We sell ball and butterfly valves to water-treatment and process plants, and buy in the actuators that turn them.
We want a double-acting pneumatic quarter-turn actuator under our own name, made by a contract manufacturer.

1. Torque: at 5.6 bar it must turn valves that ask for up to 60 Nm at the closed end, 30 Nm in mid-stroke and 45 Nm at the open end, in both directions.
2. Overload: it must survive 8.4 bar with the valve stuck shut.
3. Travel: 90 degrees in 0.5 seconds. The closed position must be adjustable over at least 8 degrees.
4. Valve connection: ISO 5211 F05, four M6 screws on a 50 mm circle. The valve stem is a 14 mm square, standing up to 14 mm into the actuator, with its flats either in line with the pipe or at 45 degrees.
5. Accessories: VDI/VDE 3845 faces. On the side, a pilot valve with two G1/8 ports 24 mm apart and M5 screws in rows 32 mm apart. On top, a switch box on four M5 at 80 x 30 mm, driven by a shaft end standing 20 mm proud.
6. Size: at most 80 mm wide, 220 mm long and 100 mm high over everything, because valves stand close together on our manifolds.
7. Mass: at most 1.8 kg, since small valves carry it without a bracket.
8. Surroundings: -20 to +80 °C, splashed with water, filtered air. No electrics inside.
9. Life: 500,000 quarter turns between seal changes, which a fitter can do with hand tools.
10. Volume and cost: 10,000 a year, at a factory cost of no more than 55 euros each.

# The design

**Torque where the valve asks for it**

The valve wants 60 Nm to leave its seat, half of that in the middle and 45 Nm at the open end. A mechanism with constant torque would carry surplus through most of the turn, so I compare two on the same air.

Take two opposed pistons of 54 mm bore. At 5.6 bar each gives 2,290 mm² × 0.56 MPa = 1,280 N, less about 35 N of seal drag. With a stroke of 32.1 mm, a rack and pinion has a pinion radius of 32.1 / (π/2) = 20.4 mm and gives 2 × 1,247 × 20.4 = 51 Nm throughout. That misses 60 Nm before any friction. Opened out to the 80 mm width limit with the same walls, its bore could be about 63 mm and its torque about 70 Nm. It might then work, but the body grows by a fifth and caps and pistons by nearly a third. I estimate 1.9 kg, over the limit, and it would use over a third more air.

A Scotch yoke gives 2 F r / cos² of the slot's angle. With the roller lines 16 mm either side of the shaft, that is 80 Nm at both ends if the slots swing 45 degrees each way. The closed end needs more than the open one, so I cant the slots by 2 degrees: 47 degrees when closed, 43 when open. The result is 86 Nm closed, 40 in the middle and 75 open, before mechanical friction.

One piston instead of two would need 54 × √2 = 76 mm of bore for the same lever. With 5.7 mm walls that is 88 mm wide, and its whole thrust would land on the shaft's bearings. Two opposed pistons balance each other.

**Fitting a lever inside a 54 mm bore**

Each piston carries a fork that straddles the yoke, one arm above and one below, with a roller between them. The arms pass the shaft at 10.5 mm from its axis, which leaves 3 mm of metal beside the 5 mm roller pin. That sets the 16 mm offset.

At the closed end each roller pushes across its slot with 1,247 / cos 47° = 1,830 N, or 2,770 N at 8.4 bar. An 8 mm roller on 15 mm of flank then sees 0.418 √(2,770 × 210,000 / (15 × 4)) = 1,300 MPa of contact pressure. Soft steel would indent, so the yoke is case-hardened 16MnCr5 with ground flanks and the roller is hardened 100Cr6. The pin bends between the arms at about 1,385 × (11.8 − 3.75) / 12.3 = 900 MPa at 8.4 bar, so it is a hardened dowel.

The slots also push the pistons sideways, with 1,247 × tan 47° = 1,340 N at rated pressure. Outward, two PTFE pads per piston take it on the bore: 820 N each over 145 mm² is 5.7 MPa. Inward, the arms slide on two acetal guides that stand round the shaft, above and below the yoke.

The yoke drives the shaft through a 16.2 mm hexagon. A cross pin would need a hole through the shaft at its most loaded place. The hexagon's flats see about 60,000 / (2 × 15 × 4.4²) = 103 MPa at the rated 60 Nm. The shaft is cold-drawn 303 stainless, since both ends meet water and soft bar would be too weak at 8.4 bar. It runs in an acetal bush at the foot and in the upper guide's spigot at the neck, so it touches no aluminium. A circlip and washer on an acetal thrust ring hold it against the air's downward push.

**Air to both ends without a hose**

The pilot valve bolts to the side, so all the air must find its way inside. Port 4 opens straight into the space between the pistons and closes the valve. Port 2 has to reach both ends. Drilling a long hole through each body costs time and drills. An extruded body can carry a 4 mm gallery along its whole length for nothing, and port 2, drilled blind, cuts into it. The gallery passes under port 4 with about 1.6 mm of metal between them. A notch in each cap leads the air behind the piston.

The extrusion is 6063-T6, sawn, milled to 134 mm, bored and anodised. Caps and pistons are die-cast A380, because 20,000 of each a year pay for the dies. I make the body's section symmetric about one diagonal and give the cap two notches mirrored about the same line. One cap then fits both ends, a quarter turn round, and one piston serves on both sides.

Each piston seals with a filled PTFE band over a nitrile O-ring. The band also guides the head, and it slides with less drag than bare rubber. The shaft's O-rings are FKM.

**Stops**

An M8 set screw in each cap meets its piston's crown and sets the closed position between -1 and +9 degrees. A cone-shaped nut locks the screw and covers it, with an O-ring beneath. The open end is fixed: each fork's nose meets the other piston's crown plate.

**Putting it together**

The bush is pressed in from below. The upper guide enters along the bore and is pressed up into the roof, the lower guide stands on its own feet, and the yoke slides between them. The shaft, with its lower seal, comes up through all three and takes its upper seal, thrust ring, washer and circlip. The pistons are built up outside. With the yoke turned ten degrees past closed, each slot's line crosses its roller's line 16 / cos 57° = 29.4 mm from the shaft, outside the yoke's 25.5 mm radius. Both pistons are pushed in together until the rollers enter the open slots, and turning the shaft draws them home. Seals, caps, stop screws and cones follow.

For service off the valve, the eight cap screws come out and, with the shaft turned past closed, the pistons leave the way they came. The shaft seals also need the circlip removed.

**Against the brief**

- Torque: missed with the closed stop beyond about +3 degrees, otherwise to be tested. I estimate 66, 32 and 46 Nm after friction, against 60, 30 and 45. The open end has almost no margin, and a dry actuator would fall to about 41 Nm there. Grease is part of the design. At +9 degrees the slots stand at 38 degrees, which leaves 66 × cos² 47° / cos² 38° = 49 Nm at the closed end. The bore must grow to about 54 × √(60 / 49) = 60 mm before release, which also lifts the dry open end to 50 Nm. Shaft, F05 face and mass must then be worked out again.
- Overload at 8.4 bar: to be tested. Without mechanical friction the yoke could give 130 Nm. The hexagon is the shaft's weakest section, at 5.3 × 130,000 / 16.15³ = 164 MPa in shear. Soft 303 yields in shear at about 140 MPa, so the shaft is turned from cold-drawn 303 with a yield strength of at least 350 MPa, a slightly dearer bar: 0.58 × 350 = 203 MPa in shear holds without any friction. The F05 face is good for 125 Nm. Friction should keep the real figure near 100 Nm, but the face's margin rests on it. With the closed stop set to -1 degree the slots stand at 48 degrees, and the yoke could give 130 × cos² 47° / cos² 48° = 135 Nm. The shaft still holds, at 170 MPa, and the F05 face needs friction to take 135 − 125 = 10 Nm. If the stall test shows more than 125 Nm, the face must become F07, a change to ask of the buyer.
- Travel: 43 + 47 = 90 degrees, met. Adjustment: 10 degrees against 8, met at the closed end only. The two screws must be set to touch together, or one piston's thrust bends the shaft.
- Half a second: to be tested with the pilot valve. Each half of the gallery carries 73 cm³ in that time, about 12 m/s.
- Valve connection: met, with four M6 on the 50 mm circle and an eight-point socket 16 mm deep for the stem's 14.
- Accessory faces: screw patterns met, with side rows 32 mm apart and 80 × 30 mm on top, and so is the shaft end, 20 mm proud. The side ports lie 2 mm below and above the standard's line, to meet and to clear the gallery, so the pilot valve's seals are to be tested there. A question to the buyer: may the ports stay off the line if your pilot valves seal on them?
- Size: 70.4 × 198 × 90.4 mm against 80 × 220 × 100, met.
- Mass: estimated at 1.6 kg, to be weighed.
- Temperature and splashing: to be tested; the FKM shaft seals at -20 °C are the doubtful point, and a low-temperature grade must replace them if they leak. No electrics: met.
- Life of 500,000 turns: to be tested. Hand-tool service: met, with hex key, spanner and circlip pliers.
- Cost: not costed; it must be worked out against the 55 euros before release. The extruded gallery, the die castings, and one cap and one piston used twice serve it.

design.py (build123d, millimetres) builds the pieces and their assembly, and ends with product, the parts list, where each made piece names the folder of its shop programs. Its other words: bodies: what moves as one, the first standing still; joins: how the copies of a body hold; joints: a tree, each at 0 in the pose drawn; flexible: thin and springy; stops: copies that meet at the end of a range; loops: pins that close a linkage; order: each copy with the way it comes from, and how far; show: about six seconds of the product at work; stands: false if it is held, hung or bolted down; mounted: what a wall, door or bench holds; along: threaded on before the wire is fixed; part_of: the larger machine; yearly: how many are made in a year; spec: the ratings, loads, sizes and flows of such a product; drives: what moves each axis; tools: tool points with their payload.

FILE: design.py
"""Double-acting quarter-turn pneumatic actuator with a Scotch yoke, 60 N m at 5.6 bar, standing open."""
from functools import cache
from math import acos, atan2, cos, degrees, hypot, radians, pi, sin, sqrt, tan

from build123d import *


RATED_TORQUE = 60  # N m that a valve may ask at the closed end; half of it in mid-stroke, three quarters when open
RATED_BAR, MOST_BAR = 5.6, 8.4
SEAL_DRAG = 35  # N on each piston
SWING, SWING_SECONDS = 90, 0.5

# ---- Threads: major diameter, pitch, tap drill
M5, M6, M8 = (5, 0.8, 4.2), (6, 1, 5), (8, 1.25, 6.8)
G18 = (9.728, 0.907, 8.8)  # G1/8, ISO 228
THREAD_CHAMFER, DRILL_POINT = 0.3, 140
LEAD_IN, SMALL_LEAD_IN, EDGE_BREAK = 0.5, 0.3, 0.15

# ---- Body: the section is measured from the bore's axis
BODY_L, BODY_W = 134, 70.4
THICK_SIDE = 37.7  # to the port face and to the valve face
THIN_SIDE = BODY_W - THICK_SIDE
AXIS_Z = THICK_SIDE
STEP_AT, STEP_RUN, STEP_DEPTH = 22, 1, 2.2
CORNER_R, SHOULDER_R, STEP_R, STEP_ROOT_R = 10, 3, 1.5, 1
BORE_D, BORE_LEAD = 54, 0.4
GALLERY, GALLERY_D = (29.7, -8.9), 4  # carries the air of port 2 to both caps

# Cap screws, on a square about the middle of the section
SCREW_PITCH = 52
SECTION_MID = (THICK_SIDE - THIN_SIDE) / 2
CORNERS = ((-1, -1), (1, -1), (1, 1), (-1, 1))
CAP_SCREWS = [(SECTION_MID + i * SCREW_PITCH / 2, -SECTION_MID + j * SCREW_PITCH / 2) for i, j in CORNERS]
CAP_SCREW_L, CAP_SCREW_DEPTHS = 16, (15, 18)  # depths are those of thread and drill

# Pilot valve face, VDI/VDE 3845: (y, z) of ports 2 and 4 and of the screw holes
PORT_PITCH, PORT_OFFSET, PILOT_ROWS = 24, 2, 32
PILOT_Z = BODY_W / 2
PORTS = [(s * PORT_PITCH / 2, PILOT_Z + s * PORT_OFFSET) for s in (-1, 1)]
PILOT_HOLES = [(y, PILOT_Z - s * PILOT_ROWS / 2) for s in (-1, 1) for y in (s * PORT_PITCH / 2, 0)]
PORT_DEPTHS, PILOT_DEPTHS, PORT_THROAT_D = (7.4, 8.8), (8, 9.5), 5  # ports to ISO 16030

# Accessory face, VDI/VDE 3845
TOP_PITCH_X, TOP_PITCH_Y = 30, 80
TOP_HOLES = [(i * TOP_PITCH_X / 2, j * TOP_PITCH_Y / 2) for i, j in CORNERS]
TOP_DEPTHS = (6, 7.3)
SPOTFACE_D, SPOTFACE_DEPTH = 25.5, 0.4
SPOTFACE_Z = BODY_W - SPOTFACE_DEPTH

# Valve face, ISO 5211 F05, good for 125 N m
FLANGE_CIRCLE, FLANGE_ANGLES, FLANGE_DEPTHS = 50, (45, 135, 225, 315), (9, 10.8)

# Shaft seats in the body
SEAT_BORE, SEAT_TOP, LEDGE_D = 28, 10, 25.5  # for the lower seal and the bush, which stops on the ledge
GLAND_D, GLAND_DEPTH = 18.4, 1.9  # one bore for the upper bearing and the seal above it
GLAND_FLOOR = SPOTFACE_Z - GLAND_DEPTH
GLAND_MOUTH = AXIS_Z + sqrt(BORE_D ** 2 - (GLAND_D + 2 * BORE_LEAD) ** 2) / 2 - 0.1  # its lead-in, under the cylinder's roof

# ---- End cap, one piece for both ends: z runs outward from the joint face
CAP_T, CAP_DRAFT, CAP_CORNER_R, CAP_EDGE_R = 9, 2, 8.5, 1
CHANNEL_DEPTH, CHANNEL_WALL, CHANNEL_BLEND = 2, 2.3, 1.5
CHANNEL_INNER, CHANNEL_OUTER = (25.6, 6.5), (33.4, -2)  # radius of the bend, lean of the straight runs
BOSS_H, BOSS_FOOT_D, BOSS_DRAFT, BOSS_SHOULDER_R, BOSS_BLEND = 5, 28.5, 4, 1.8, 0.8
CBORE_D, CBORE_DEPTH, CBORE_R, SCREW_CLEAR_D = 11.5, 6, 0.5, 6.4
SPIGOT_D, SPIGOT_H = BORE_D - 0.1, 1.5
RECESS_D, RECESS_DEPTH = 49.5, 5.2
BOSS_CORE_D, BOSS_CORE_DEPTH = 22, 9
BOSS_HUB_D, BOSS_HUB_Z = 14, 3.5  # carries the stop screw on 1.1 diameters of thread
CORE_DRAFT, CORE_R = 5, 1
NOTCHES = (GALLERY, (-GALLERY[1], -GALLERY[0]))  # the first meets the gallery at the near end, the second at the far end
NOTCH_DEPTH = 2.5  # leads the air from the gallery behind the piston
CAP_CORD, CAP_GROOVE_W, CAP_GROOVE_DEPTH, EAR_R = 1.5, 2.1, 1.15, 4  # cap seal, squeezed 23%
CAP_SEAL_R = (SPIGOT_D + CAP_GROOVE_W) / 2
STOP_SEAL, STOP_RECESS_D, STOP_RECESS_DEPTH = (8, 2), 13, 1.6  # squeezed 20%
STOP_SCREW_L = 22  # a stock length of DIN 913; sets the closed end from -1 to +9 degrees; both screws are set to touch together

# ---- Cone nuts
CONE_D, CONE_L, CONE_TIP_R, CONE_EDGE = 25, 18, 6, 0.3
CONE_FLATS, CONE_COLLAR, CONE_ROOT_R = 13, 3.3, 0.8
CONE_TURN = 24  # where the flats come to lie
CONE_DEPTHS = (13.3, 15.2)  # takes 4.5 to 10 of the stop screw, as that is set, short of the tap's lead

# ---- Scotch yoke: torque = 2 x piston force x ARM_OFFSET / cos^2 of the slots' angle from square to the bore.
# At 5.6 bar that is 86 N m closed, 40 in mid-stroke and 75 open, of which friction leaves about 66, 32 and 46.
OPEN_ANGLE = 43  # 47 degrees to the other side when closed, where the valve needs most
ARM_OFFSET = 16  # roller line beside the shaft
ROLLER_Y = ARM_OFFSET * tan(radians(OPEN_ANGLE))
STROKE = ROLLER_Y + ARM_OFFSET * tan(radians(SWING - OPEN_ANGLE))
YOKE_T, YOKE_R, YOKE_END, YOKE_DRAFT = 15, 25.5, 27, 5  # the tips are cut from the forged ends
YOKE_HUB, YOKE_FLAT, YOKE_TIP, YOKE_BLEND = 15.5, 6, 10, 3  # half widths at the hub, of its flat and at the tips
HEXAGON, HEXAGON_R, HEXAGON_PLAY = 16.2, 0.6, 0.05
ROLLER_D, ROLLER_L, ROLLER_PLAY = 8, 16.4, 0.05
SLOT_W, SLOT_MOUTH_R = ROLLER_D + 0.1, 0.5
SLOT_BOTTOM, SLOT_ROOT_R, SLOT_RELIEF = 11.6, 3.3, 0.08  # leaves a web of 3.5; the ground flanks run out into the wider root
SLOT_ROOT = SLOT_BOTTOM + SLOT_ROOT_R
PIN_D, PIN_L, PIN_LEAD = 5, 32, 0.8  # roller pin, m6 in H7, captive between the two pads

# ---- Shaft, in the body's heights
SHAFT_PROUD, HEAD_SLOT = 20, 4  # VDI/VDE 3845
SHAFT_TOP = BODY_W + SHAFT_PROUD
HEAD_D, HEAD_L, HEAD_EDGE, NECK_D = 14, 13, 0.7, 16
HEAD_FLATS, FLATS_L = 10, 13.5
HEAD_DEPTHS = (12, 14.5)
FOOT_D, SHAFT_BOTTOM, SHAFT_PLAY = 25, 0.5, 0.07  # foot and neck are the journals
COLLAR_D, COLLAR_TOP, COLLAR_ROOT_R = SEAT_BORE - 0.3, 4.7, 0.4  # carries the lower seal, clear of the body
WAIST_D, WAIST_ROOT_R, HEXAGON_ROOT_R = 18.4, 1, 0.76
HEXAGON_FROM, WAIST_TOP = AXIS_Z - YOKE_T / 2 - HEXAGON_ROOT_R, AXIS_Z + YOKE_T / 2
FOOT_SEAL, FOOT_GROOVE_D, FOOT_GROOVE_W, FOOT_GROOVE_Z = (24, 2), 24.7, 2.5, 1.4  # squeezed 17%
NECK_SEAL = (16, 1.5)  # squeezed 18%
SOCKET, SOCKET_TIPS, SOCKET_DEPTH = 14, 18.4, 16  # ISO 5211 eight-point socket for a 14 square
SOCKET_PILOT, CHIP_ROOM = 15, 1.5
WASHER_D, WASHER_T, WASHER_PLAY, WASHER_EDGE = 22, 1.2, 0.1, 0.2  # DIN 988 S; it turns with the circlip
THRUST_RING_T = 0.5  # under the washer: bears the air's 310 N on the shaft at 2 MPa, and closes the gland
WASHER_Z = SPOTFACE_Z + THRUST_RING_T
CLIP_T, CLIP_GROOVE_D, CLIP_GROOVE_W = 1, 15.2, 1.1  # DIN 471, 16 x 1
CLIP_Z, CLIP_TURN = WASHER_Z + WASHER_T, -48

# ---- Guides and bearings: the guides stand still on the shaft, above and below the yoke
GUIDE_FACE = 10.5  # the arms' distance from the shaft; it leaves 3 round the roller pin
GUIDE_L, GUIDE_H, GUIDE_WALL, GUIDE_CORNER_R, GUIDE_DRAFT = 31, 8.7, 2.2, 4, 0.5
GUIDE_NOTCH, GUIDE_BLEND = 24, 0.8  # between the lower guide's feet
GUIDE_PLAY, GUIDE_BORE_PLAY, END_PLAY = 0.3, 0.2, 0.4
GUIDE_Z = YOKE_T / 2 + END_PLAY  # from the bore's axis
FOOT_TOP = AXIS_Z - GUIDE_Z - GUIDE_H - END_PLAY
BUSH_L, BUSH_PRESS, BUSH_BORE = 5, 0.05, FOOT_D + 0.1  # turned from acetal; the press closes the bore by as much
BEARING_L, BEARING_PRESS, BEARING_BORE = 6, 0.1, NECK_D + 0.2  # moulded on the upper guide; its bore closes likewise

# ---- Pistons: z runs from the crown toward the shaft, the fork stands on +x
CROWN_D, CROWN_H, CROWN_T = 48, 6.7, 4
SEAT_D, SEAT_DEPTH, SEAT_T, SEAT_FOOT_D = 12, 3, 5.5, 22  # where the stop screw bears
RIM_D, RIM_L, HOLLOW_D, HOLLOW_DRAFT = BORE_D - 0.6, 10, 44, 2.5
RIM_END, RIM_MID = CROWN_H + RIM_L, CROWN_H + RIM_L / 2
BAND_W, BAND_T, BAND_PLAY, LAND_D = 7, 1.2, 0.1, 52.4  # slide seal
BAND_LEAD_L, BAND_LEAD_ANGLE = 1.2, 20  # lead-in for the O-ring, ISO 3601-2; its mouth is wider than ring and land
BAND_MOUTH_R, BAND_THROAT_R = 0.2, 1  # on the lead-in's two edges
BAND_BORE = BORE_D - 2 * BAND_T
BAND_SEAT_D = BAND_BORE - BAND_PLAY
PISTON_SEAL, PISTON_GROOVE_D, PISTON_GROOVE_W = (48, 2), 48.3, 2.7  # squeezed 17%
PIN_Z, ARM_END, WEB_END, WEB_T = 54, 60.8, 37, 3
ARM_R, NOSE_R, ARM_DRAFT, PISTON_BLEND = 26.3, 21.2, 1, 0.6
ARM_FACE, FORK_GAP, FORK_W = 8.8, YOKE_T + 0.2, 32.4  # at the root
SHOE_FACE, SHOE_W = 15, 40.4  # at the root
ROOT_CORES, ROOT_CORE_D, ROOT_CORE_L = ((14, -12.8), (14, 12.8)), 6, 15
GUIDE_FROM, GUIDE_RUNOUT_D = 26.5, 12.7
RIB_Y, RIB_T, RIB_FOOT, RIB_TOP, RIB_DRAFT = 12, 3.6, -7, 22, 2
PAD_L, PAD_W, PAD_Z, PAD_ANGLE, PAD_FLOOR = 18, 9, 50, 35, 24.2  # 6 MPa on the PTFE at rated pressure
PAD_PLAY, PAD_PRESS = 0.05, 0.1
PIN_SPOT_D, PIN_MOUTH = 6.5, PIN_L / 2 - PIN_LEAD  # a flat start for the drill
CROWN_Y = PIN_Z - ROLLER_Y  # the crowns' distance from the shaft when open
NOSE_Z = 2 * CROWN_Y - CROWN_T  # the nose meets the other crown plate: the open stop

UP = (Align.CENTER, Align.CENTER, Align.MIN)
DOWN = (Align.CENTER, Align.CENTER, Align.MAX)


def slope(angle):
    return tan(radians(angle))


def polar(radius, angle):
    return radius * cos(radians(angle)), radius * sin(radians(angle))


def rounded_outline(corners):
    """A face from corners (x, y, radius)."""
    with BuildSketch() as outline:
        Polygon(*[corner[:2] for corner in corners], align=None)
        for x, y, radius in corners:
            if radius:
                fillet(outline.vertices().sort_by_distance((x, y, 0))[0], radius)
    return outline.sketch


def turned(profile):
    """A solid of revolution about z from points (radius, z) or (radius, z, fillet)."""
    half = rounded_outline([(*point, 0)[:3] for point in profile])
    with BuildPart() as solid:
        revolve(Plane.XZ * half, Axis.Z)
    return solid.part


def tapped_hole(thread, depths, point=DRILL_POINT):
    """A blind tapped hole with its chamfer, going down from z = 0."""
    (major, _, drill), (tapped, drilled) = thread, depths
    tip = drill / 2 / slope(point / 2) if point < 180 else 0
    return turned([(0, 0), (major / 2 + THREAD_CHAMFER, 0), (major / 2, -THREAD_CHAMFER), (major / 2, -tapped),
                   (drill / 2, -tapped), (drill / 2, -drilled), (0, -drilled - tip)])


def countersink(diameter, size=LEAD_IN, depth=1):
    """The 45 degree mouth of a hole, going down from z = 0."""
    mouth = diameter / 2 + size
    return turned([(0, depth), (mouth + depth, depth), (mouth - size - depth, -size - depth), (0, -size - depth)])


def seal_lead_in(diameter, size=BORE_LEAD):
    """The 30 degree mouth of a bore that a seal or bearing passes, going down from z = 0."""
    return turned([(0, 0), (diameter / 2 + size, 0), (diameter / 2, -size / slope(30)), (0, -size / slope(30))])


def section(corner=CORNER_R):
    """The outline of body and caps about the bore's axis; it is symmetric about one diagonal."""
    shoulder = THIN_SIDE - STEP_DEPTH
    side = [(THICK_SIDE, shoulder, SHOULDER_R), (STEP_AT + STEP_RUN, shoulder, STEP_ROOT_R), (STEP_AT, THIN_SIDE, STEP_R)]
    return rounded_outline([(THICK_SIDE, -THICK_SIDE, corner), *side, (-THIN_SIDE, THIN_SIDE, corner),
                            *[(-y, -x, radius) for x, y, radius in reversed(side)]])


def make_body():
    ends = [Plane((0, s * BODY_L / 2, AXIS_Z), x_dir=(1, 0, 0), z_dir=(0, s, 0)) for s in (-1, 1)]
    port_face = Plane.YZ.offset(THICK_SIDE)
    valve_face = Plane((0, 0, 0), x_dir=(1, 0, 0), z_dir=(0, 0, -1))
    outline = section()
    with BuildPart() as body:
        with BuildSketch(ends[0]):
            add(outline)
            Circle(BORE_D / 2, mode=Mode.SUBTRACT)
            with Locations(GALLERY):
                Circle(GALLERY_D / 2, mode=Mode.SUBTRACT)
        extrude(amount=-BODY_L)
        # ends
        for end, flip in zip(ends, (1, -1)):
            add(end * seal_lead_in(BORE_D), mode=Mode.SUBTRACT)
            with Locations(end), Locations(*[(x, flip * y) for x, y in CAP_SCREWS]):
                add(tapped_hole(M6, CAP_SCREW_DEPTHS), mode=Mode.SUBTRACT)
        # shaft seats
        for diameter, top in ((SEAT_BORE, SEAT_TOP), (LEDGE_D, AXIS_Z), (GLAND_D, BODY_W)):
            Cylinder(diameter / 2, top, align=UP, mode=Mode.SUBTRACT)
        add(valve_face * seal_lead_in(SEAT_BORE), mode=Mode.SUBTRACT)
        add(valve_face.offset(-GLAND_MOUTH) * seal_lead_in(GLAND_D), mode=Mode.SUBTRACT)
        with Locations((0, 0, SPOTFACE_Z)):
            Cylinder(SPOTFACE_D / 2, SPOTFACE_DEPTH, align=UP, mode=Mode.SUBTRACT)
            add(seal_lead_in(GLAND_D, SMALL_LEAD_IN), mode=Mode.SUBTRACT)
        # valve face
        with Locations(valve_face), Locations(*[polar(FLANGE_CIRCLE / 2, angle) for angle in FLANGE_ANGLES]):
            add(tapped_hole(M6, FLANGE_DEPTHS), mode=Mode.SUBTRACT)
        # accessory face
        with Locations(Plane.XY.offset(BODY_W)), Locations(*TOP_HOLES):
            add(tapped_hole(M5, TOP_DEPTHS), mode=Mode.SUBTRACT)
        # pilot valve face: port 2 cuts the gallery, port 4 opens into the middle chamber
        with Locations(port_face):
            with Locations(*PILOT_HOLES):
                add(tapped_hole(M5, PILOT_DEPTHS), mode=Mode.SUBTRACT)
            with Locations(*PORTS):
                add(tapped_hole(G18, PORT_DEPTHS, point=180), mode=Mode.SUBTRACT)
            with Locations(PORTS[1]):
                Cylinder(PORT_THROAT_D / 2, THICK_SIDE, align=DOWN, mode=Mode.SUBTRACT)
    return body.part


def channel_outline(inset):
    """The curved channel on a cap's face: each side is a bend about the bore's axis and two straight runs."""
    with BuildSketch() as outline:
        with BuildLine():
            ends = []
            for (radius, lean), way in ((CHANNEL_INNER, 1), (CHANNEL_OUTER, -1)):
                radius += way * inset
                upper, lower = Vector(polar(radius, lean)), Vector(polar(radius, -90 - lean))
                ThreePointArc(upper, polar(radius, -45), lower)
                ends.append((PolarLine(upper, BODY_W, 90 + lean) @ 1, PolarLine(lower, BODY_W, 180 - lean) @ 1))
            for inner, outer in zip(*ends):
                Line(inner, outer)
        make_face()
    return outline.sketch


def seal_track(offset=0):
    """The cap seal's way round the bore and both notches, anticlockwise: (start, end, radius) of each arc, with straights between them."""
    ring, ear = CAP_SEAL_R + offset, EAR_R + offset
    spread = degrees(acos((ring - ear) / hypot(*GALLERY)))
    first, second = (degrees(atan2(y, x)) for x, y in NOTCHES)
    turns = (first + spread, second - spread, (first + second) / 2, first + spread)
    return [(Vector(centre) + Vector(polar(radius, start)), Vector(centre) + Vector(polar(radius, end)), radius)
            for centre, radius, start, end in zip(((0, 0), *reversed(NOTCHES)), (ring, ear, ear), turns, turns[1:])]


def seal_line(offset=0):
    ring, *ears = arcs = seal_track(offset)
    with BuildLine() as track:
        RadiusArc(*ring, short_sagitta=False)
        for start, end, radius in ears:
            RadiusArc(start, end, -radius)
        for before, after in zip(arcs, [*ears, ring]):
            Line(before[1], after[0])
    return track.wire()


@cache
def cap_casting(stock=0):
    """The cap as it leaves the die; stock lies on joint face, spigot and boss."""
    outline, mouth, floor = section(CAP_CORNER_R), channel_outline(0), channel_outline(CHANNEL_WALL)
    top = CAP_T + BOSS_H
    with BuildPart() as cap:
        # face with its channel, cut to the body's outline and rounded all along the rim
        Cylinder(BODY_W, CAP_T, align=UP)
        loft([Pos(Z=CAP_T) * mouth, Pos(Z=CAP_T - CHANNEL_DEPTH) * floor], ruled=True, mode=Mode.SUBTRACT)
        fillet([edge for edge in cap.edges() if (edge @ 0.5).length < 0.9 * BODY_W], CHANNEL_BLEND)
        extrude(outline, CAP_T + 1, dir=(0, 0, 1), taper=CAP_DRAFT, mode=Mode.INTERSECT)
        sides = [face for face in cap.faces() if face.bounding_box().size.Z > CAP_T / 2]
        fillet([edge for face in sides for edge in face.edges() if edge.bounding_box().min.Z > CAP_T / 2], CAP_EDGE_R)
        # round-shouldered boss for the cone nut
        add(turned([(0, CAP_T), (BOSS_FOOT_D / 2, CAP_T), (BOSS_FOOT_D / 2 - BOSS_H * slope(BOSS_DRAFT), top, BOSS_SHOULDER_R), (0, top)]))
        fillet(cap.edges(Select.LAST).filter_by(GeomType.CIRCLE).sort_by(Axis.Z)[0], BOSS_BLEND)
        # spigot, which centres the cap in the bore
        spigot = SPIGOT_D / 2 + stock
        if stock:
            extrude(outline, stock, dir=(0, 0, -1))
            with Locations((0, 0, top)):
                Cone(CONE_D / 2 - stock, CONE_D / 2 - 2 * stock, stock, align=UP)
        add(turned([(0, 0), (spigot, 0), (spigot, LEAD_IN - SPIGOT_H), (spigot - LEAD_IN, -SPIGOT_H), (0, -SPIGOT_H)]))
        # room for the piston's crown, and the core under the boss
        lean, core_h = slope(CORE_DRAFT), BOSS_CORE_DEPTH - RECESS_DEPTH
        add(turned([(0, -SPIGOT_H), (RECESS_D / 2 + lean * (RECESS_DEPTH + SPIGOT_H), -SPIGOT_H), (RECESS_D / 2, RECESS_DEPTH, CORE_R),
                    (BOSS_CORE_D / 2, RECESS_DEPTH, CORE_R), (BOSS_CORE_D / 2 - lean * core_h, BOSS_CORE_DEPTH, CORE_R),
                    (BOSS_HUB_D / 2 + lean * (BOSS_CORE_DEPTH - BOSS_HUB_Z), BOSS_CORE_DEPTH, CORE_R), (BOSS_HUB_D / 2, BOSS_HUB_Z), (0, BOSS_HUB_Z)]),
            mode=Mode.SUBTRACT)
        # air notches
        with BuildSketch(Plane.XY.offset(NOTCH_DEPTH)):
            for notch in NOTCHES:
                SlotCenterPoint(Vector(notch) * 0.8, notch, GALLERY_D)
        extrude(amount=-NOTCH_DEPTH - SPIGOT_H, taper=-CORE_DRAFT, mode=Mode.SUBTRACT)
        # counterbores
        with Locations(*[(x, y, CAP_T - CBORE_DEPTH) for x, y in CAP_SCREWS]):
            add(turned([(0, 0), (CBORE_D / 2 - CBORE_DEPTH * slope(CAP_DRAFT), 0, CBORE_R), (CBORE_D / 2, CBORE_DEPTH), (0, CBORE_DEPTH)]), mode=Mode.SUBTRACT)
    return cap.part


def make_end_cap():
    casting = cap_casting()
    groove = Face(seal_line(CAP_GROOVE_W / 2), [seal_line(-CAP_GROOVE_W / 2)])
    with BuildPart() as cap:
        add(casting)
        extrude(groove, CAP_GROOVE_DEPTH, dir=(0, 0, 1), mode=Mode.SUBTRACT)
        with Locations(*CAP_SCREWS):
            Hole(SCREW_CLEAR_D / 2)
        Hole(M8[0] / 2)
        with Locations((0, 0, CAP_T + BOSS_H)):
            Cylinder(STOP_RECESS_D / 2, STOP_RECESS_DEPTH, align=DOWN, mode=Mode.SUBTRACT)
    return cap.part


def cone_tangent():
    """Radius and height at which the cone's flank runs into its round tip."""
    run, rise = CONE_D / 2, CONE_L - CONE_TIP_R - CONE_EDGE
    r, z = polar(CONE_TIP_R, degrees(acos(CONE_TIP_R / hypot(run, rise)) - atan2(rise, run)))
    return r, CONE_L - CONE_TIP_R + z


def make_cone_nut():
    with BuildPart() as nut:
        with BuildSketch(Plane.XZ):
            with BuildLine():
                Polyline((0, CONE_L), (0, 0), (CONE_D / 2 - CONE_EDGE, 0), (CONE_D / 2, CONE_EDGE), cone_tangent())
                RadiusArc(cone_tangent(), (0, CONE_L), -CONE_TIP_R)
            make_face()
        revolve(axis=Axis.Z)
        # spanner flats
        with BuildSketch(Plane.YZ), Locations(*[(s * (CONE_FLATS + CONE_D) / 2, CONE_COLLAR + CONE_L / 2) for s in (-1, 1)]):
            RectangleRounded(CONE_D, CONE_L, CONE_ROOT_R)
        extrude(amount=CONE_D, both=True, mode=Mode.SUBTRACT)
        add(Rot(X=180) * tapped_hole(M8, CONE_DEPTHS), mode=Mode.SUBTRACT)
    return nut.part


def socket_outline():
    """Two squares, with their corners cut back."""
    with BuildSketch() as drive:
        for turn in (0, 45):
            with BuildSketch(mode=Mode.PRIVATE) as square:
                Rectangle(SOCKET, SOCKET, rotation=turn)
                Rectangle(SOCKET_TIPS, SOCKET_TIPS, rotation=turn + 45, mode=Mode.INTERSECT)
            add(square.sketch)
    return drive.sketch


def shaft_profile():
    """The shaft's outside without its grooves, from the valve end up: (radius, z, fillet)."""
    collar, foot, waist, neck, head = COLLAR_D / 2, (FOOT_D - SHAFT_PLAY) / 2, WAIST_D / 2, (NECK_D - SHAFT_PLAY) / 2, HEAD_D / 2
    return [(collar - SMALL_LEAD_IN, SHAFT_BOTTOM, 0), (collar, SHAFT_BOTTOM + SMALL_LEAD_IN, 0),
            (collar, COLLAR_TOP - SMALL_LEAD_IN, 0), (collar - SMALL_LEAD_IN, COLLAR_TOP, 0),
            (foot, COLLAR_TOP, COLLAR_ROOT_R), (foot, FOOT_TOP - LEAD_IN, 0), (foot - LEAD_IN, FOOT_TOP, 0),
            (waist, FOOT_TOP, WAIST_ROOT_R), (waist, WAIST_TOP, 0), (neck, WAIST_TOP + (waist - neck), 0),
            (neck, SHAFT_TOP - HEAD_L - (neck - head), 0), (head, SHAFT_TOP - HEAD_L, 0),
            (head, SHAFT_TOP - HEAD_EDGE, 0), (head - HEAD_EDGE, SHAFT_TOP, 0)]


def make_shaft():
    socket = socket_outline()
    pilot, pilot_top = SOCKET_PILOT / 2, SHAFT_BOTTOM + SOCKET_DEPTH + CHIP_ROOM
    with BuildPart() as shaft:
        add(turned([(0, SHAFT_BOTTOM), *shaft_profile(), (0, SHAFT_TOP)]))
        # grooves for the lower O-ring and the circlip
        for z, width, root in ((FOOT_GROOVE_Z, FOOT_GROOVE_W, FOOT_GROOVE_D), (CLIP_Z + CLIP_T - CLIP_GROOVE_W, CLIP_GROOVE_W, CLIP_GROOVE_D)):
            with BuildSketch(Plane.XY.offset(z)):
                Circle(FOOT_D)
                Circle(root / 2, mode=Mode.SUBTRACT)
            extrude(amount=width, mode=Mode.SUBTRACT)
        # valve socket, with room for the broach's chips
        add(turned([(0, 0), (pilot, 0), (pilot, pilot_top), (0, pilot_top + pilot / slope(DRILL_POINT / 2))]), mode=Mode.SUBTRACT)
        extrude(socket, SHAFT_BOTTOM + SOCKET_DEPTH, dir=(0, 0, 1), mode=Mode.SUBTRACT)
        add(Pos(Z=SHAFT_BOTTOM) * Rot(X=180) * countersink(SOCKET_PILOT, 2 * LEAD_IN), mode=Mode.SUBTRACT)
        # hexagon for the yoke, which stops where the flats run out
        for turn in range(0, 180, 60):
            with BuildSketch(Plane.XZ.rotated((0, 0, OPEN_ANGLE + turn))), Locations((0, HEXAGON_FROM + YOKE_T)):
                with GridLocations(HEXAGON - HEXAGON_PLAY + WAIST_D, 0, 2, 1):
                    RectangleRounded(WAIST_D, 2 * YOKE_T, HEXAGON_ROOT_R)
            extrude(amount=WAIST_D, both=True, mode=Mode.SUBTRACT)
        # head: flats, slot and centre thread
        with Locations((0, 0, SHAFT_TOP)):
            with GridLocations(HEAD_FLATS + NECK_D, 0, 2, 1):
                Box(NECK_D, NECK_D, FLATS_L, align=DOWN, mode=Mode.SUBTRACT)
            Box(HEAD_SLOT, NECK_D, HEAD_SLOT, align=DOWN, mode=Mode.SUBTRACT)
            add(tapped_hole(M6, HEAD_DEPTHS), mode=Mode.SUBTRACT)
    return shaft.part


def ring(outside, bore, length, outer_edge=0, inner_edge=0):
    """A plain ring on z = 0, with its edges broken."""
    with BuildPart() as piece:
        Cylinder(outside / 2, length, align=UP)
        if outer_edge:
            chamfer(piece.edges().filter_by(GeomType.CIRCLE), outer_edge)
        Hole(bore / 2)
        if inner_edge:
            chamfer(piece.edges(Select.LAST).filter_by(GeomType.CIRCLE), inner_edge)
    return piece.part


def make_shaft_bush():
    return ring(SEAT_BORE + BUSH_PRESS, BUSH_BORE, BUSH_L, SMALL_LEAD_IN, SMALL_LEAD_IN)


def make_roller():
    return ring(ROLLER_D, PIN_D + ROLLER_PLAY, ROLLER_L, SMALL_LEAD_IN, SMALL_LEAD_IN)


def make_slide_seal():
    """The end with the lead-in goes first over the O-ring; the square end catches behind the piston's land."""
    bore, mouth = BAND_BORE / 2, BAND_BORE / 2 + BAND_LEAD_L * slope(BAND_LEAD_ANGLE)
    return turned([(bore, 0), (BORE_D / 2, 0), (BORE_D / 2, BAND_W), (mouth, BAND_W, BAND_MOUTH_R), (bore, BAND_W - BAND_LEAD_L, BAND_THROAT_R)])


def yoke_blank(stock=0):
    """A lozenge, parted in the middle, with draft both ways; stock lies on faces and tips."""
    half = [(-YOKE_END, YOKE_TIP), (-YOKE_FLAT, YOKE_HUB), (YOKE_FLAT, YOKE_HUB), (YOKE_END, YOKE_TIP)]
    outline = rounded_outline([(x, y, YOKE_BLEND) for x, y in [*[(x, -y) for x, y in half], *reversed(half)]])
    with BuildPart() as blank:
        extrude(outline, YOKE_T / 2 + stock, both=True, taper=YOKE_DRAFT)
        if stock:
            fillet([edge for edge in blank.edges() if abs((edge @ 0.5).Z) > YOKE_T / 2], stock)
    return blank.part


def yoke_hexagon():
    with BuildSketch() as hexagon:
        RegularPolygon(HEXAGON / 2, 6, major_radius=False, rotation=30)
        fillet(hexagon.vertices(), HEXAGON_R)
    return hexagon.sketch


def make_yoke():
    """Two open radial slots along x, and a hexagon with a flat toward each."""
    blank, hexagon = yoke_blank(), yoke_hexagon()
    with BuildPart() as yoke:
        add(blank)
        # tips and slots
        with BuildSketch() as prongs:
            Circle(YOKE_R)
            with PolarLocations(SLOT_ROOT, 2):
                Rectangle(YOKE_R, SLOT_W, align=(Align.MIN, Align.CENTER), mode=Mode.SUBTRACT)
                SlotOverall(SLOT_W + 2 * SLOT_RELIEF, 2 * SLOT_ROOT_R, rotation=90, mode=Mode.SUBTRACT)
            fillet([v for v in prongs.vertices() if abs(v.X) > ARM_OFFSET and abs(abs(v.Y) - SLOT_W / 2) < 0.01], SLOT_MOUTH_R)
        extrude(amount=YOKE_T, both=True, mode=Mode.INTERSECT)
        # hexagon, with a lead-in on each face, so that the yoke fits either way up
        extrude(hexagon, YOKE_T, both=True, mode=Mode.SUBTRACT)
        for flip in (0, 180):
            add(Rot(X=flip) * Pos(Z=YOKE_T / 2) * countersink(HEXAGON, depth=LEAD_IN), mode=Mode.SUBTRACT)
    return yoke.part


def guide_frame(bore):
    """A frame round the shaft, out to the cylinder's wall; the piston arms slide on its two flats."""
    width, height = 2 * GUIDE_FACE - GUIDE_PLAY, BORE_D / 2 - GUIDE_Z
    with BuildPart() as frame:
        with BuildSketch():
            RectangleRounded(width, GUIDE_L, GUIDE_CORNER_R)
        extrude(amount=height, taper=GUIDE_DRAFT)
        with Locations((0, 0, -GUIDE_Z)):
            Cylinder(BORE_D / 2, 2 * GUIDE_L, rotation=(90, 0, 0), mode=Mode.INTERSECT)
        # both ends are cored to an even wall
        with BuildSketch() as cores:
            RectangleRounded(width - 2 * GUIDE_WALL, GUIDE_L - 2 * GUIDE_WALL, GUIDE_CORNER_R - GUIDE_WALL)
            Circle(bore / 2 + GUIDE_WALL, mode=Mode.SUBTRACT)
            fillet([v for v in cores.vertices() if abs(v.Y) < bore / 2 + GUIDE_BLEND], GUIDE_BLEND)
        extrude(amount=height, dir=(0, 0, 1), taper=-GUIDE_DRAFT, mode=Mode.SUBTRACT)
    return frame.part


def make_lower_guide():
    """It stands on two feet, astride the shaft's foot, and is free to square itself to the arms."""
    bore = (WAIST_D + GUIDE_BORE_PLAY) / 2
    frame, mouth = guide_frame(2 * bore), bore + (GUIDE_H - LEAD_IN) * slope(GUIDE_DRAFT)
    with BuildPart() as guide:
        add(frame)
        with BuildSketch(Plane.YZ) as notch, Locations((0, GUIDE_H)):
            Trapezoid(GUIDE_NOTCH, BORE_D / 2, 90 + GUIDE_DRAFT, align=(Align.CENTER, Align.MIN))
            fillet(notch.vertices(), GUIDE_BLEND)
        extrude(amount=GUIDE_L, both=True, mode=Mode.SUBTRACT)
        # the bore leans as the flats do, so that the wall between arm and shaft is parallel
        add(turned([(0, 0), (mouth + EDGE_BREAK, 0), (mouth, EDGE_BREAK), (bore, GUIDE_H - LEAD_IN), (bore + LEAD_IN, GUIDE_H), (0, GUIDE_H)]),
            mode=Mode.SUBTRACT)
    return guide.part


def make_upper_guide():
    """It saddles on the cylinder's roof, and its spigot in the top wall is the shaft's upper bearing."""
    bore, spigot, top = BEARING_BORE / 2, (GLAND_D + BEARING_PRESS) / 2, GLAND_FLOOR - AXIS_Z - GUIDE_Z
    frame, mouth = guide_frame(BEARING_BORE), bore + (top - BEARING_L) * slope(GUIDE_DRAFT)
    with BuildPart() as guide:
        add(frame)
        add(turned([(0, GUIDE_H), (spigot, GUIDE_H), (spigot, top - LEAD_IN), (spigot - SMALL_LEAD_IN, top), (0, top)]))
        add(turned([(0, 0), (mouth + 2 * LEAD_IN, 0), (mouth, 2 * LEAD_IN), (bore, top - BEARING_L), (bore, top), (0, top)]), mode=Mode.SUBTRACT)
    return guide.part


def root_core(stock):
    lean = slope(HOLLOW_DRAFT)
    return turned([(0, -stock), (ROOT_CORE_D / 2 + lean * stock, -stock), (ROOT_CORE_D / 2 - lean * ROOT_CORE_L, ROOT_CORE_L, 1.5 * CORE_R), (0, ROOT_CORE_L)])


@cache
def piston_casting(stock=0):
    """The piston as it leaves the die; stock lies on crown, rim and nose."""
    lean, tip = slope(ARM_DRAFT), NOSE_Z + stock
    rim, hollow = RIM_D / 2 + stock, HOLLOW_D / 2
    arm_end_r = ARM_R - lean * (ARM_END - RIM_END)
    envelope = turned([(0, CROWN_T), (hollow, CROWN_T), (ARM_R, RIM_MID), (ARM_R, RIM_END), (arm_end_r, ARM_END), (NOSE_R, ARM_END, CORE_R),
                       (NOSE_R - slope(HOLLOW_DRAFT) * (tip - ARM_END), tip), (0, tip)])
    between = turned([(0, CROWN_T), (hollow - slope(HOLLOW_DRAFT) * (RIM_END - CROWN_T), CROWN_T), (hollow, RIM_END),
                      (arm_end_r - WEB_T, WEB_END), (ARM_R, WEB_END), (ARM_R, tip), (0, tip)])
    with BuildPart() as gap:
        with BuildSketch(Plane.XY.offset(CROWN_T)):
            Rectangle(2 * BORE_D, FORK_GAP)
        extrude(amount=tip - CROWN_T, taper=-ARM_DRAFT)
        add(between, mode=Mode.INTERSECT)
    with BuildPart() as piston:
        # fork: two flat arms, each with a shoe along its outer edge, tied by a web near the head
        with BuildSketch(Plane.XY.offset(CROWN_T)) as fork:
            for face, width in ((ARM_FACE, FORK_W), (SHOE_FACE, SHOE_W)):
                with Locations((face, 0)):
                    Rectangle(BORE_D - face, width, align=(Align.MIN, Align.CENTER))
            fillet([v for v in fork.vertices() if hypot(v.X - SHOE_FACE, v.Y) < FORK_W / 2 + 0.1], CORE_R)
        extrude(amount=tip - CROWN_T, taper=ARM_DRAFT)
        # within the head the arms' roots reach out to the rim
        with BuildSketch(Plane.XY.offset(CROWN_T)), Locations((ARM_FACE, 0)):
            Rectangle(BORE_D - ARM_FACE, BORE_D, align=(Align.MIN, Align.CENTER))
        extrude(amount=RIM_END - CROWN_T, taper=ARM_DRAFT)
        add(envelope, mode=Mode.INTERSECT)
        add(gap.part, mode=Mode.SUBTRACT)
        # head
        add(turned([(0, -stock), (CROWN_D / 2 + stock / 2, -stock), (CROWN_D / 2 + stock, CROWN_H - stock, 2 * stock), (rim, CROWN_H - stock),
                    (rim - stock / 2, RIM_END), (hollow, RIM_END),
                    (hollow - slope(HOLLOW_DRAFT) * (RIM_END - CROWN_T), CROWN_T), (0, CROWN_T)]))
        # a rib from each arm onto the crown plate
        for y in (-RIB_Y, RIB_Y):
            for z, x, thick in ((CROWN_T, RIB_FOOT, RIB_T), (RIB_TOP, GUIDE_FACE, RIB_T - 2 * slope(RIB_DRAFT) * (RIB_TOP - CROWN_T))):
                with BuildSketch(Plane.XY.offset(z)), Locations((x, y)):
                    Rectangle(ARM_OFFSET - x, thick, align=(Align.MIN, Align.CENTER))
            loft(ruled=True)
        # blends along web and ribs, and all round the crown plate
        upright = [edge for edge in piston.edges() if edge.bounding_box().size.Z > RIM_L / 2 and (edge @ 0.5).Z < WEB_END]
        fillet([edge for edge in upright if ARM_FACE < (edge @ 0.5).X < hollow
                and (abs((edge @ 0.5).Y) < RIB_Y + RIB_T / 2 or (edge @ 0.5).Z < RIM_END)], CORE_R)
        floor = piston.faces().filter_by(Plane.XY).filter_by_position(Axis.Z, CROWN_T - 0.01, CROWN_T + 0.01)
        fillet([edge for face in floor for edge in face.edges()], PISTON_BLEND)
        # seat for the stop screw, backed by a low cone
        add(turned([(0, CROWN_T), (SEAT_FOOT_D / 2, CROWN_T), (SEAT_D / 2, SEAT_DEPTH + SEAT_T), (0, SEAT_DEPTH + SEAT_T)]))
        add(turned([(0, -stock), (SEAT_D / 2 + SEAT_DEPTH + stock, -stock), (SEAT_D / 2, SEAT_DEPTH, CORE_R), (0, SEAT_DEPTH)]), mode=Mode.SUBTRACT)
        # both roots are cored from the crown
        with Locations(*ROOT_CORES):
            add(root_core(stock), mode=Mode.SUBTRACT)
    return piston.part


def pad_seats():
    """The floors of the two pad pockets, looking outward."""
    return [Plane((*polar(PAD_FLOOR, angle), PAD_Z), x_dir=(0, 0, 1), z_dir=polar(1, angle)) for angle in (-PAD_ANGLE, PAD_ANGLE)]


def make_piston():
    casting, rim = piston_casting(), RIM_D / 2
    with BuildPart() as piston:
        add(casting)
        # seat of the slide seal, and the O-ring's groove under it
        for width, root in ((BAND_W + BAND_PLAY, BAND_SEAT_D), (PISTON_GROOVE_W, PISTON_GROOVE_D)):
            with BuildSketch(Plane.XY.offset(RIM_MID)):
                Circle(BORE_D)
                Circle(root / 2, mode=Mode.SUBTRACT)
            extrude(amount=width / 2, both=True, mode=Mode.SUBTRACT)
        # lead-in for the bore, and the low land over which the slide seal is stretched
        add(turned([(ARM_R, RIM_END), (rim, RIM_END - (rim - ARM_R)), (rim, RIM_END)]), mode=Mode.SUBTRACT)
        add(turned([(LAND_D / 2 - LEAD_IN, CROWN_H), (rim, CROWN_H), (rim, RIM_MID), (LAND_D / 2, RIM_MID), (LAND_D / 2, CROWN_H + LEAD_IN)]), mode=Mode.SUBTRACT)
        # face that slides on the guides, with a lead-in at the nose
        with BuildSketch(Plane.XZ), Locations((GUIDE_FACE - GUIDE_RUNOUT_D / 2, GUIDE_FROM + NOSE_Z / 2)):
            SlotCenterToCenter(NOSE_Z, GUIDE_RUNOUT_D, rotation=90)
        extrude(amount=FORK_W, both=True, mode=Mode.SUBTRACT)
        with BuildSketch(Plane.XZ), Locations((GUIDE_FACE, NOSE_Z)):
            RegularPolygon(LEAD_IN, 4)
        extrude(amount=FORK_W, both=True, mode=Mode.SUBTRACT)
        # seat of the roller pin, and the pad pockets, which overlap its ends
        with Locations(Plane.XZ), Locations((ARM_OFFSET, PIN_Z)):
            Hole(PIN_D / 2)
        with Locations(Pos(ARM_OFFSET, PIN_MOUTH, PIN_Z) * Rot(X=-90)):
            Cylinder(PIN_SPOT_D / 2, PIN_SPOT_D, align=UP, mode=Mode.SUBTRACT)
            add(countersink(PIN_D, SMALL_LEAD_IN, depth=SMALL_LEAD_IN), mode=Mode.SUBTRACT)
        with BuildSketch(*pad_seats()):
            SlotOverall(PAD_L, PAD_W)
        extrude(amount=PAD_W, mode=Mode.SUBTRACT)
    return piston.part


def make_sliding_pad():
    """An oblong, curved across to the bore's radius."""
    with BuildPart() as pad:
        with BuildSketch():
            SlotOverall(PAD_L + PAD_PRESS, PAD_W + PAD_PRESS)
        extrude(amount=PAD_W)
        chamfer(pad.edges().group_by(Axis.Z)[0], SMALL_LEAD_IN)
        with Locations((0, 0, -PAD_FLOOR)):
            Cylinder(BORE_D / 2 - PAD_PLAY, 2 * PAD_L, rotation=(0, 90, 0), mode=Mode.INTERSECT)
    return pad.part


# ---- Bought parts

def hex_socket(flats, depth):
    with BuildPart() as key:
        with BuildSketch():
            RegularPolygon(flats / 2, 6, major_radius=False, rotation=30)
        extrude(amount=-depth)
    return key.part


def make_cap_screw():  # ISO 4762 M6
    with BuildPart() as screw:
        add(turned([(0, -CAP_SCREW_L), (2.4, -CAP_SCREW_L), (3, 0.6 - CAP_SCREW_L), (3, 0), (5, 0), (5, 5.4), (4.5, 6), (0, 6)]))
        add(Pos(Z=6) * hex_socket(5, 3.3), mode=Mode.SUBTRACT)
    return screw.part


def make_stop_screw():  # ISO 4026 M8
    with BuildPart() as screw:
        add(turned([(0, -STOP_SCREW_L), (3.4, -STOP_SCREW_L), (4, 0.6 - STOP_SCREW_L), (4, 0), (0, 0)]))
        add(hex_socket(4, 8), mode=Mode.SUBTRACT)
    return screw.part


def make_roller_pin():  # ISO 8734
    radius, end = PIN_D / 2, PIN_D / 2 - PIN_LEAD * slope(15)
    return turned([(0, 0), (end, 0), (radius, PIN_LEAD), (radius, PIN_L - PIN_LEAD), (end, PIN_L), (0, PIN_L)])


def make_washer():  # DIN 988 S
    return ring(WASHER_D, NECK_D + WASHER_PLAY, WASHER_T, WASHER_EDGE)


def make_thrust_ring():
    return ring(WASHER_D, NECK_D + WASHER_PLAY, THRUST_RING_T)


def make_circlip():  # DIN 471, its gap toward +x
    with BuildPart() as clip:
        with BuildSketch() as outline:
            with Locations((-0.45, 0)):
                Circle(9.35)
            with BuildSketch(mode=Mode.PRIVATE) as lugs:
                Circle(11.2)
                Rectangle(24, 11, align=(Align.MIN, Align.CENTER), mode=Mode.INTERSECT)
            add(lugs.sketch)
            Circle(CLIP_GROOVE_D / 2, mode=Mode.SUBTRACT)
            Rectangle(24, 2.2, align=(Align.MIN, Align.CENTER), mode=Mode.SUBTRACT)
            fillet([v for v in outline.vertices() if hypot(v.X, v.Y) > 11], 1)
            with Locations((8.8, -3.2), (8.8, 3.2)):
                Circle(0.85, mode=Mode.SUBTRACT)
        extrude(amount=CLIP_T)
    return clip.part


def make_o_ring(bore, cord):
    with BuildPart() as seal:
        Torus((bore + cord) / 2, cord / 2)
    return seal.part


def make_cap_seal():
    """An O-ring as it lies in the groove round bore and notches."""
    track = seal_line()
    with BuildPart() as seal:
        with BuildSketch(Plane(track @ 0, z_dir=track % 0)):
            Circle(CAP_CORD / 2)
        sweep(path=track)
    return seal.part

# ---- Places
near_end = Plane((0, -BODY_L / 2, AXIS_Z), x_dir=(1, 0, 0), z_dir=(0, -1, 0)).location
far_end = Rot(Z=180) * near_end * Rot(Z=-90)  # the same cap, a quarter turn round
cap_ends = (near_end, far_end)
near_piston = Plane((0, -CROWN_Y, AXIS_Z), x_dir=(1, 0, 0), z_dir=(0, 1, 0)).location
pistons = (near_piston, Rot(Z=180) * near_piston)
on_pin = Pos(ARM_OFFSET, 0, PIN_Z) * Rot(X=90)
on_yoke = Pos(Z=AXIS_Z) * Rot(Z=OPEN_ANGLE)
stop_top = CROWN_Y + STROKE - SEAT_DEPTH + STOP_SCREW_L - BODY_L / 2  # the tip meets its seat in the crown when closed

if __name__ == "__main__":
    cap_screw, stop_screw, cone_nut, cap_seal = make_cap_screw(), make_stop_screw(), make_cone_nut(), make_cap_seal()
    piston, slide_seal, pad, roller, roller_pin = make_piston(), make_slide_seal(), make_sliding_pad(), make_roller(), make_roller_pin()
    end_cap, piston_ring, stop_seal = make_end_cap(), make_o_ring(*PISTON_SEAL), make_o_ring(*STOP_SEAL)
    assembly = Compound(children=[
        Location() * make_body(),  # Body-1
        *[end * end_cap for end in cap_ends],  # End cap
        *[end * Pos(Z=CAP_GROOVE_DEPTH / 2) * cap_seal for end in cap_ends],  # Cap seal
        *[end * Pos(x, y, CAP_T - CBORE_DEPTH) * cap_screw for end in cap_ends for x, y in CAP_SCREWS],  # Cap screw
        *[end * Pos(Z=stop_top) * stop_screw for end in cap_ends],  # Stop screw
        *[end * Pos(Z=CAP_T + BOSS_H - STOP_RECESS_DEPTH / 2) * stop_seal for end in cap_ends],  # Stop seal
        *[end * Pos(Z=CAP_T + BOSS_H) * Rot(Z=CONE_TURN) * cone_nut for end in cap_ends],  # Cone nut
        Location() * make_shaft(),  # Shaft-1
        Pos(Z=FOOT_GROOVE_Z + FOOT_GROOVE_W / 2) * make_o_ring(*FOOT_SEAL),  # Lower shaft seal-1
        Pos(Z=SEAT_TOP - BUSH_L) * make_shaft_bush(),  # Shaft bush-1
        Pos(Z=GLAND_FLOOR + GLAND_DEPTH / 2) * make_o_ring(*NECK_SEAL),  # Upper shaft seal-1
        Pos(Z=SPOTFACE_Z) * make_thrust_ring(),  # Thrust ring-1
        Pos(Z=WASHER_Z) * make_washer(),  # Washer-1
        Pos(Z=CLIP_Z) * Rot(Z=CLIP_TURN) * make_circlip(),  # Circlip-1
        on_yoke * make_yoke(),  # Yoke-1
        Pos(Z=AXIS_Z - GUIDE_Z) * Rot(X=180) * make_lower_guide(),  # Lower guide-1
        Pos(Z=AXIS_Z + GUIDE_Z) * make_upper_guide(),  # Upper guide-1
        *[place * piston for place in pistons],  # Piston
        *[place * Pos(Z=RIM_MID) * piston_ring for place in pistons],  # Piston O-ring
        *[place * Pos(Z=RIM_MID - BAND_W / 2) * slide_seal for place in pistons],  # Slide seal
        *[place * seat.location * pad for place in pistons for seat in pad_seats()],  # Sliding pad
        *[place * on_pin * Pos(Z=-PIN_L / 2) * roller_pin for place in pistons],  # Roller pin
        *[place * on_pin * Pos(Z=-ROLLER_L / 2) * roller for place in pistons],  # Roller
    ])

SIDES = (("near", 1, 1), ("far", 2, -1))  # name, copy number, the way along y in which that piston opens


def piston_steps(n, way):
    out, up = polar(1, PAD_ANGLE)
    return [{"put": [f"Piston-{n}"]},
            {"put": [f"Roller-{n}"], "from": [way, 0, 0], "travel": 25},
            {"put": [f"Roller pin-{n}"], "from": [0, 0, -1], "travel": 40},
            {"put": [f"Piston O-ring-{n}"], "from": [0, -way, 0], "travel": 15},
            {"put": [f"Slide seal-{n}"], "from": [0, -way, 0], "travel": 15},  # lead-in first, over the greased O-ring
            {"put": [f"Sliding pad-{2 * n - 1}"], "from": [way * out, 0, up], "travel": 10},
            {"put": [f"Sliding pad-{2 * n}"], "from": [way * out, 0, -up], "travel": 10}]


def cap_steps(side, n, way):
    out = [0, -way, 0]
    return [{"group": f"{side} cap", "steps": [{"put": [f"End cap-{n}"]}, {"put": [f"Cap seal-{n}"], "from": [0, way, 0], "travel": 10}]},
            {"put": [f"@{side} cap"], "from": out, "travel": 20},
            {"put": [f"Cap screw-{4 * n - k}" for k in range(4)], "from": out, "travel": 30},
            {"put": [f"Stop screw-{n}"], "from": out, "travel": 30},
            {"put": [f"Stop seal-{n}"], "from": out, "travel": 20},
            {"put": [f"Cone nut-{n}"], "from": out, "travel": 20}]


def thrust(bar):
    """Newtons of both pistons, less the drag of their seals."""
    return int(2 * (pi * BORE_D ** 2 / 4 * bar / 10 - SEAL_DRAG))


def stall_torque(bar):
    """N m on a valve that sticks shut, with nothing but the seals' drag taken off for friction."""
    return round(thrust(bar) * ARM_OFFSET / cos(radians(SWING - OPEN_ANGLE)) ** 2 / 1000)


def o_ring(size, rubber):
    return {"bought": "ORING {}x{}".format(*size), "material": f"rubber {rubber}", "finish": "black rubber"}


product = {
    "name": "Quarter-turn pneumatic actuator, double acting, Scotch yoke",
    "yearly": 10000,
    "pieces": {
        "Body": {"folder": "body", "material": "aluminium 6063-T6", "finish": "anodised aluminium"},
        "End cap": {"folder": "end_cap", "material": "aluminium A380", "finish": "silver paint"},
        "Cone nut": {"folder": "cone_nut", "material": "aluminium 6061-T6", "finish": "anodised aluminium"},
        "Shaft": {"folder": "shaft", "material": "stainless steel 303, cold-drawn", "finish": "stainless steel"},  # yield strength at least 350 MPa
        "Shaft bush": {"folder": "shaft_bush", "material": "acetal (POM)", "finish": "white plastic"},
        "Yoke": {"folder": "yoke", "material": "case-hardening steel 16MnCr5", "finish": "steel"},
        "Lower guide": {"folder": "lower_guide", "material": "acetal (POM)", "finish": "white plastic"},
        "Upper guide": {"folder": "upper_guide", "material": "acetal (POM)", "finish": "white plastic"},
        "Piston": {"folder": "piston", "material": "aluminium A380", "finish": "aluminium"},
        "Slide seal": {"folder": "slide_seal", "material": "PTFE", "finish": "dark grey plastic", "flexible": True},  # carbon-filled
        "Sliding pad": {"folder": "sliding_pad", "material": "PTFE", "finish": "dark grey plastic"},  # carbon-filled
        "Roller": {"folder": "roller", "material": "bearing steel 100Cr6", "finish": "steel"},
        "Cap screw": {"bought": f"ISO4762 M6x{CAP_SCREW_L}", "material": "stainless steel 304", "finish": "stainless steel"},
        "Stop screw": {"bought": f"ISO4026 M8x{STOP_SCREW_L}", "material": "stainless steel 304", "finish": "stainless steel"},
        "Roller pin": {"bought": f"hardened dowel pin ISO 8734 {PIN_D} m6 x {PIN_L}", "material": "hardened shaft steel", "finish": "steel", "grams": 4.9},
        "Washer": {"bought": f"support ring DIN 988 S {NECK_D} x {WASHER_D} x {WASHER_T}, stainless", "material": "stainless steel 304", "finish": "stainless steel", "grams": 1.7},
        "Thrust ring": {"bought": f"acetal thrust washer {NECK_D} x {WASHER_D} x {THRUST_RING_T}", "material": "acetal (POM)", "finish": "white plastic", "grams": 0.1},
        "Circlip": {"bought": "circlip DIN 471 16 x 1, stainless", "material": "stainless spring steel 301", "finish": "stainless steel", "grams": 0.8, "flexible": True},
        "Cap seal": {"bought": "O-ring 58 x 1.5 NBR, laid in its groove", "material": "rubber NBR", "finish": "black rubber", "grams": 0.4},
        "Stop seal": o_ring(STOP_SEAL, "NBR"),
        "Piston O-ring": o_ring(PISTON_SEAL, "NBR"),
        "Lower shaft seal": o_ring(FOOT_SEAL, "FKM"),
        "Upper shaft seal": o_ring(NECK_SEAL, "FKM"),
    },
    "bodies": {
        "housing": ["Body-1", "Lower guide-1", "Upper guide-1"],
        "shaft": ["Shaft-1", "Yoke-1", "Washer-1", "Circlip-1", "Lower shaft seal-1"],
        **{f"{side} piston": [f"Piston-{n}", f"Piston O-ring-{n}", f"Slide seal-{n}", f"Roller pin-{n}", f"Sliding pad-{2 * n - 1}", f"Sliding pad-{2 * n}"] for side, n, _ in SIDES},
        **{f"{side} roller": [f"Roller-{n}"] for side, n, _ in SIDES},
    },
    "joins": [
        ["Shaft bush-1", "Body-1", "press"],
        ["Upper guide-1", "Body-1", "press"],
        *[[f"Sliding pad-{2 * n - k}", f"Piston-{n}", "press"] for n in (1, 2) for k in (1, 0)],
    ],
    # The ranges are those of the stop screws as set here; they move the closed end from -1 to +9 degrees
    "joints": [
        *[{"name": f"{side} piston", "type": "slide", "on": "housing", "moves": f"{side} piston", "at": [0, -way * CROWN_Y, AXIS_Z],
           "axis": [0, way, 0], "range": [-STROKE, 0]} for side, _, way in SIDES],
        {"name": "shaft", "type": "hinge", "on": "housing", "moves": "shaft", "at": [0, 0, AXIS_Z], "axis": [0, 0, 1], "range": [-SWING, 0]},
        *[{"name": f"{side} roller", "type": "hinge", "on": f"{side} piston", "moves": f"{side} roller",
           "at": [way * ARM_OFFSET, way * ROLLER_Y, AXIS_Z], "axis": [0, 0, 1]} for side, _, way in SIDES],
    ],
    "loops": [{"type": "slot", "between": ["shaft", f"{side} roller"], "at": [way * ARM_OFFSET, way * ROLLER_Y, AXIS_Z], "axis": [0, 0, 1],
               "along": [*polar(way, OPEN_ANGLE), 0]} for side, _, way in SIDES],
    "stops": [
        {"joint": "near piston", "at": 0, "between": ["Piston-1", "Piston-2"]},
        *[{"joint": f"{side} piston", "at": -STROKE, "between": [f"Piston-{n}", f"Stop screw-{n}"]} for side, n, _ in SIDES],
    ],
    "drives": [{"joint": "near piston", "by": ["Body-1", "Piston-1"], "rated": thrust(RATED_BAR), "peak": thrust(MOST_BAR),
                "speed": round(STROKE / SWING_SECONDS), "brake": False}],
    "tools": [{"on": "Shaft-1", "at": [0, 0, SHAFT_BOTTOM], "payload_kg": 0}],  # it lifts nothing: its load is the valve's torque
    "order": [
        {"put": ["Body-1"]},
        {"put": ["Shaft bush-1"], "from": [0, 0, -1], "travel": 15},
        # The upper guide's spigot holds it up and the lower guide stands on its feet; the yoke slides in between them
        {"put": ["Upper guide-1"], "path": [[0, 0, GLAND_MOUTH - GLAND_FLOOR - LEAD_IN], [0, -100, 0]]},
        *[{"put": [name], "from": [0, -1, 0], "travel": 100} for name in ("Lower guide-1", "Yoke-1")],
        # Head, neck and the cone on the hexagon centre guides and yoke as the shaft rises; its top slot lies 47 degrees from the yoke's
        {"group": "shaft", "steps": [{"put": ["Shaft-1"]}, {"put": ["Lower shaft seal-1"], "from": [0, 0, -1], "travel": 10}]},
        {"put": ["@shaft"], "from": [0, 0, -1], "travel": 95},
        *[{"put": [name], "from": [0, 0, 1], "travel": 30} for name in ("Upper shaft seal-1", "Thrust ring-1", "Washer-1", "Circlip-1")],
        # The shaft is left 10 degrees past closed and both pistons are pushed in together: their rollers enter the slots and turn it
        *[step for side, n, way in SIDES for step in ({"group": f"{side} piston", "steps": piston_steps(n, way)},
                                                      {"put": [f"@{side} piston"], "from": [0, -way, 0], "travel": 105})],
        *[step for side in SIDES for step in cap_steps(*side)],
    ],
    "show": [{"move": {"near piston": at}, "seconds": 1.5} for at in (-STROKE, 0, -STROKE, 0)],
    "stands": False,
    "mounted": ["Body-1"],
    "part_of": "ball or butterfly valve",
    "spec": {
        "size": [BODY_W, BODY_L + 2 * (CAP_T + BOSS_H + CONE_L), SHAFT_TOP],
        "grams": 1600,
        "mates": [["Body-1", "G1/8"], ["Body-1", f"PCD {FLANGE_CIRCLE}"], ["Shaft-1", "M6"]],
        # Supply: air from a 5/2 valve on the side face; there are no electrics. Port 2 opens, port 4 closes.
        "flows": [
            *[{"of": "air", "bar": MOST_BAR, "in": [THICK_SIDE - 1, *PORTS[0]], "out": [0, -way * (BODY_L / 2 - 10), AXIS_Z], "bore": 2} for _, _, way in SIDES],
            {"of": "air", "bar": MOST_BAR, "in": [THICK_SIDE - 1, *PORTS[1]], "out": [0, CROWN_Y - RIM_END, AXIS_Z + BORE_D / 3], "bore": 4},
        ],
        # The least torque of the stroke, in its middle
        "work": [{"drive": "near piston", "by": "fluid", "out": "shaft", "travel": SWING, "newtons": 1000 * RATED_TORQUE / 2, "rated": thrust(RATED_BAR)}],
        "loads": [{"joint": "shaft", "newton_metres": stall_torque(MOST_BAR)}, {"in": "Body-1", "bar": MOST_BAR}],
    },
}
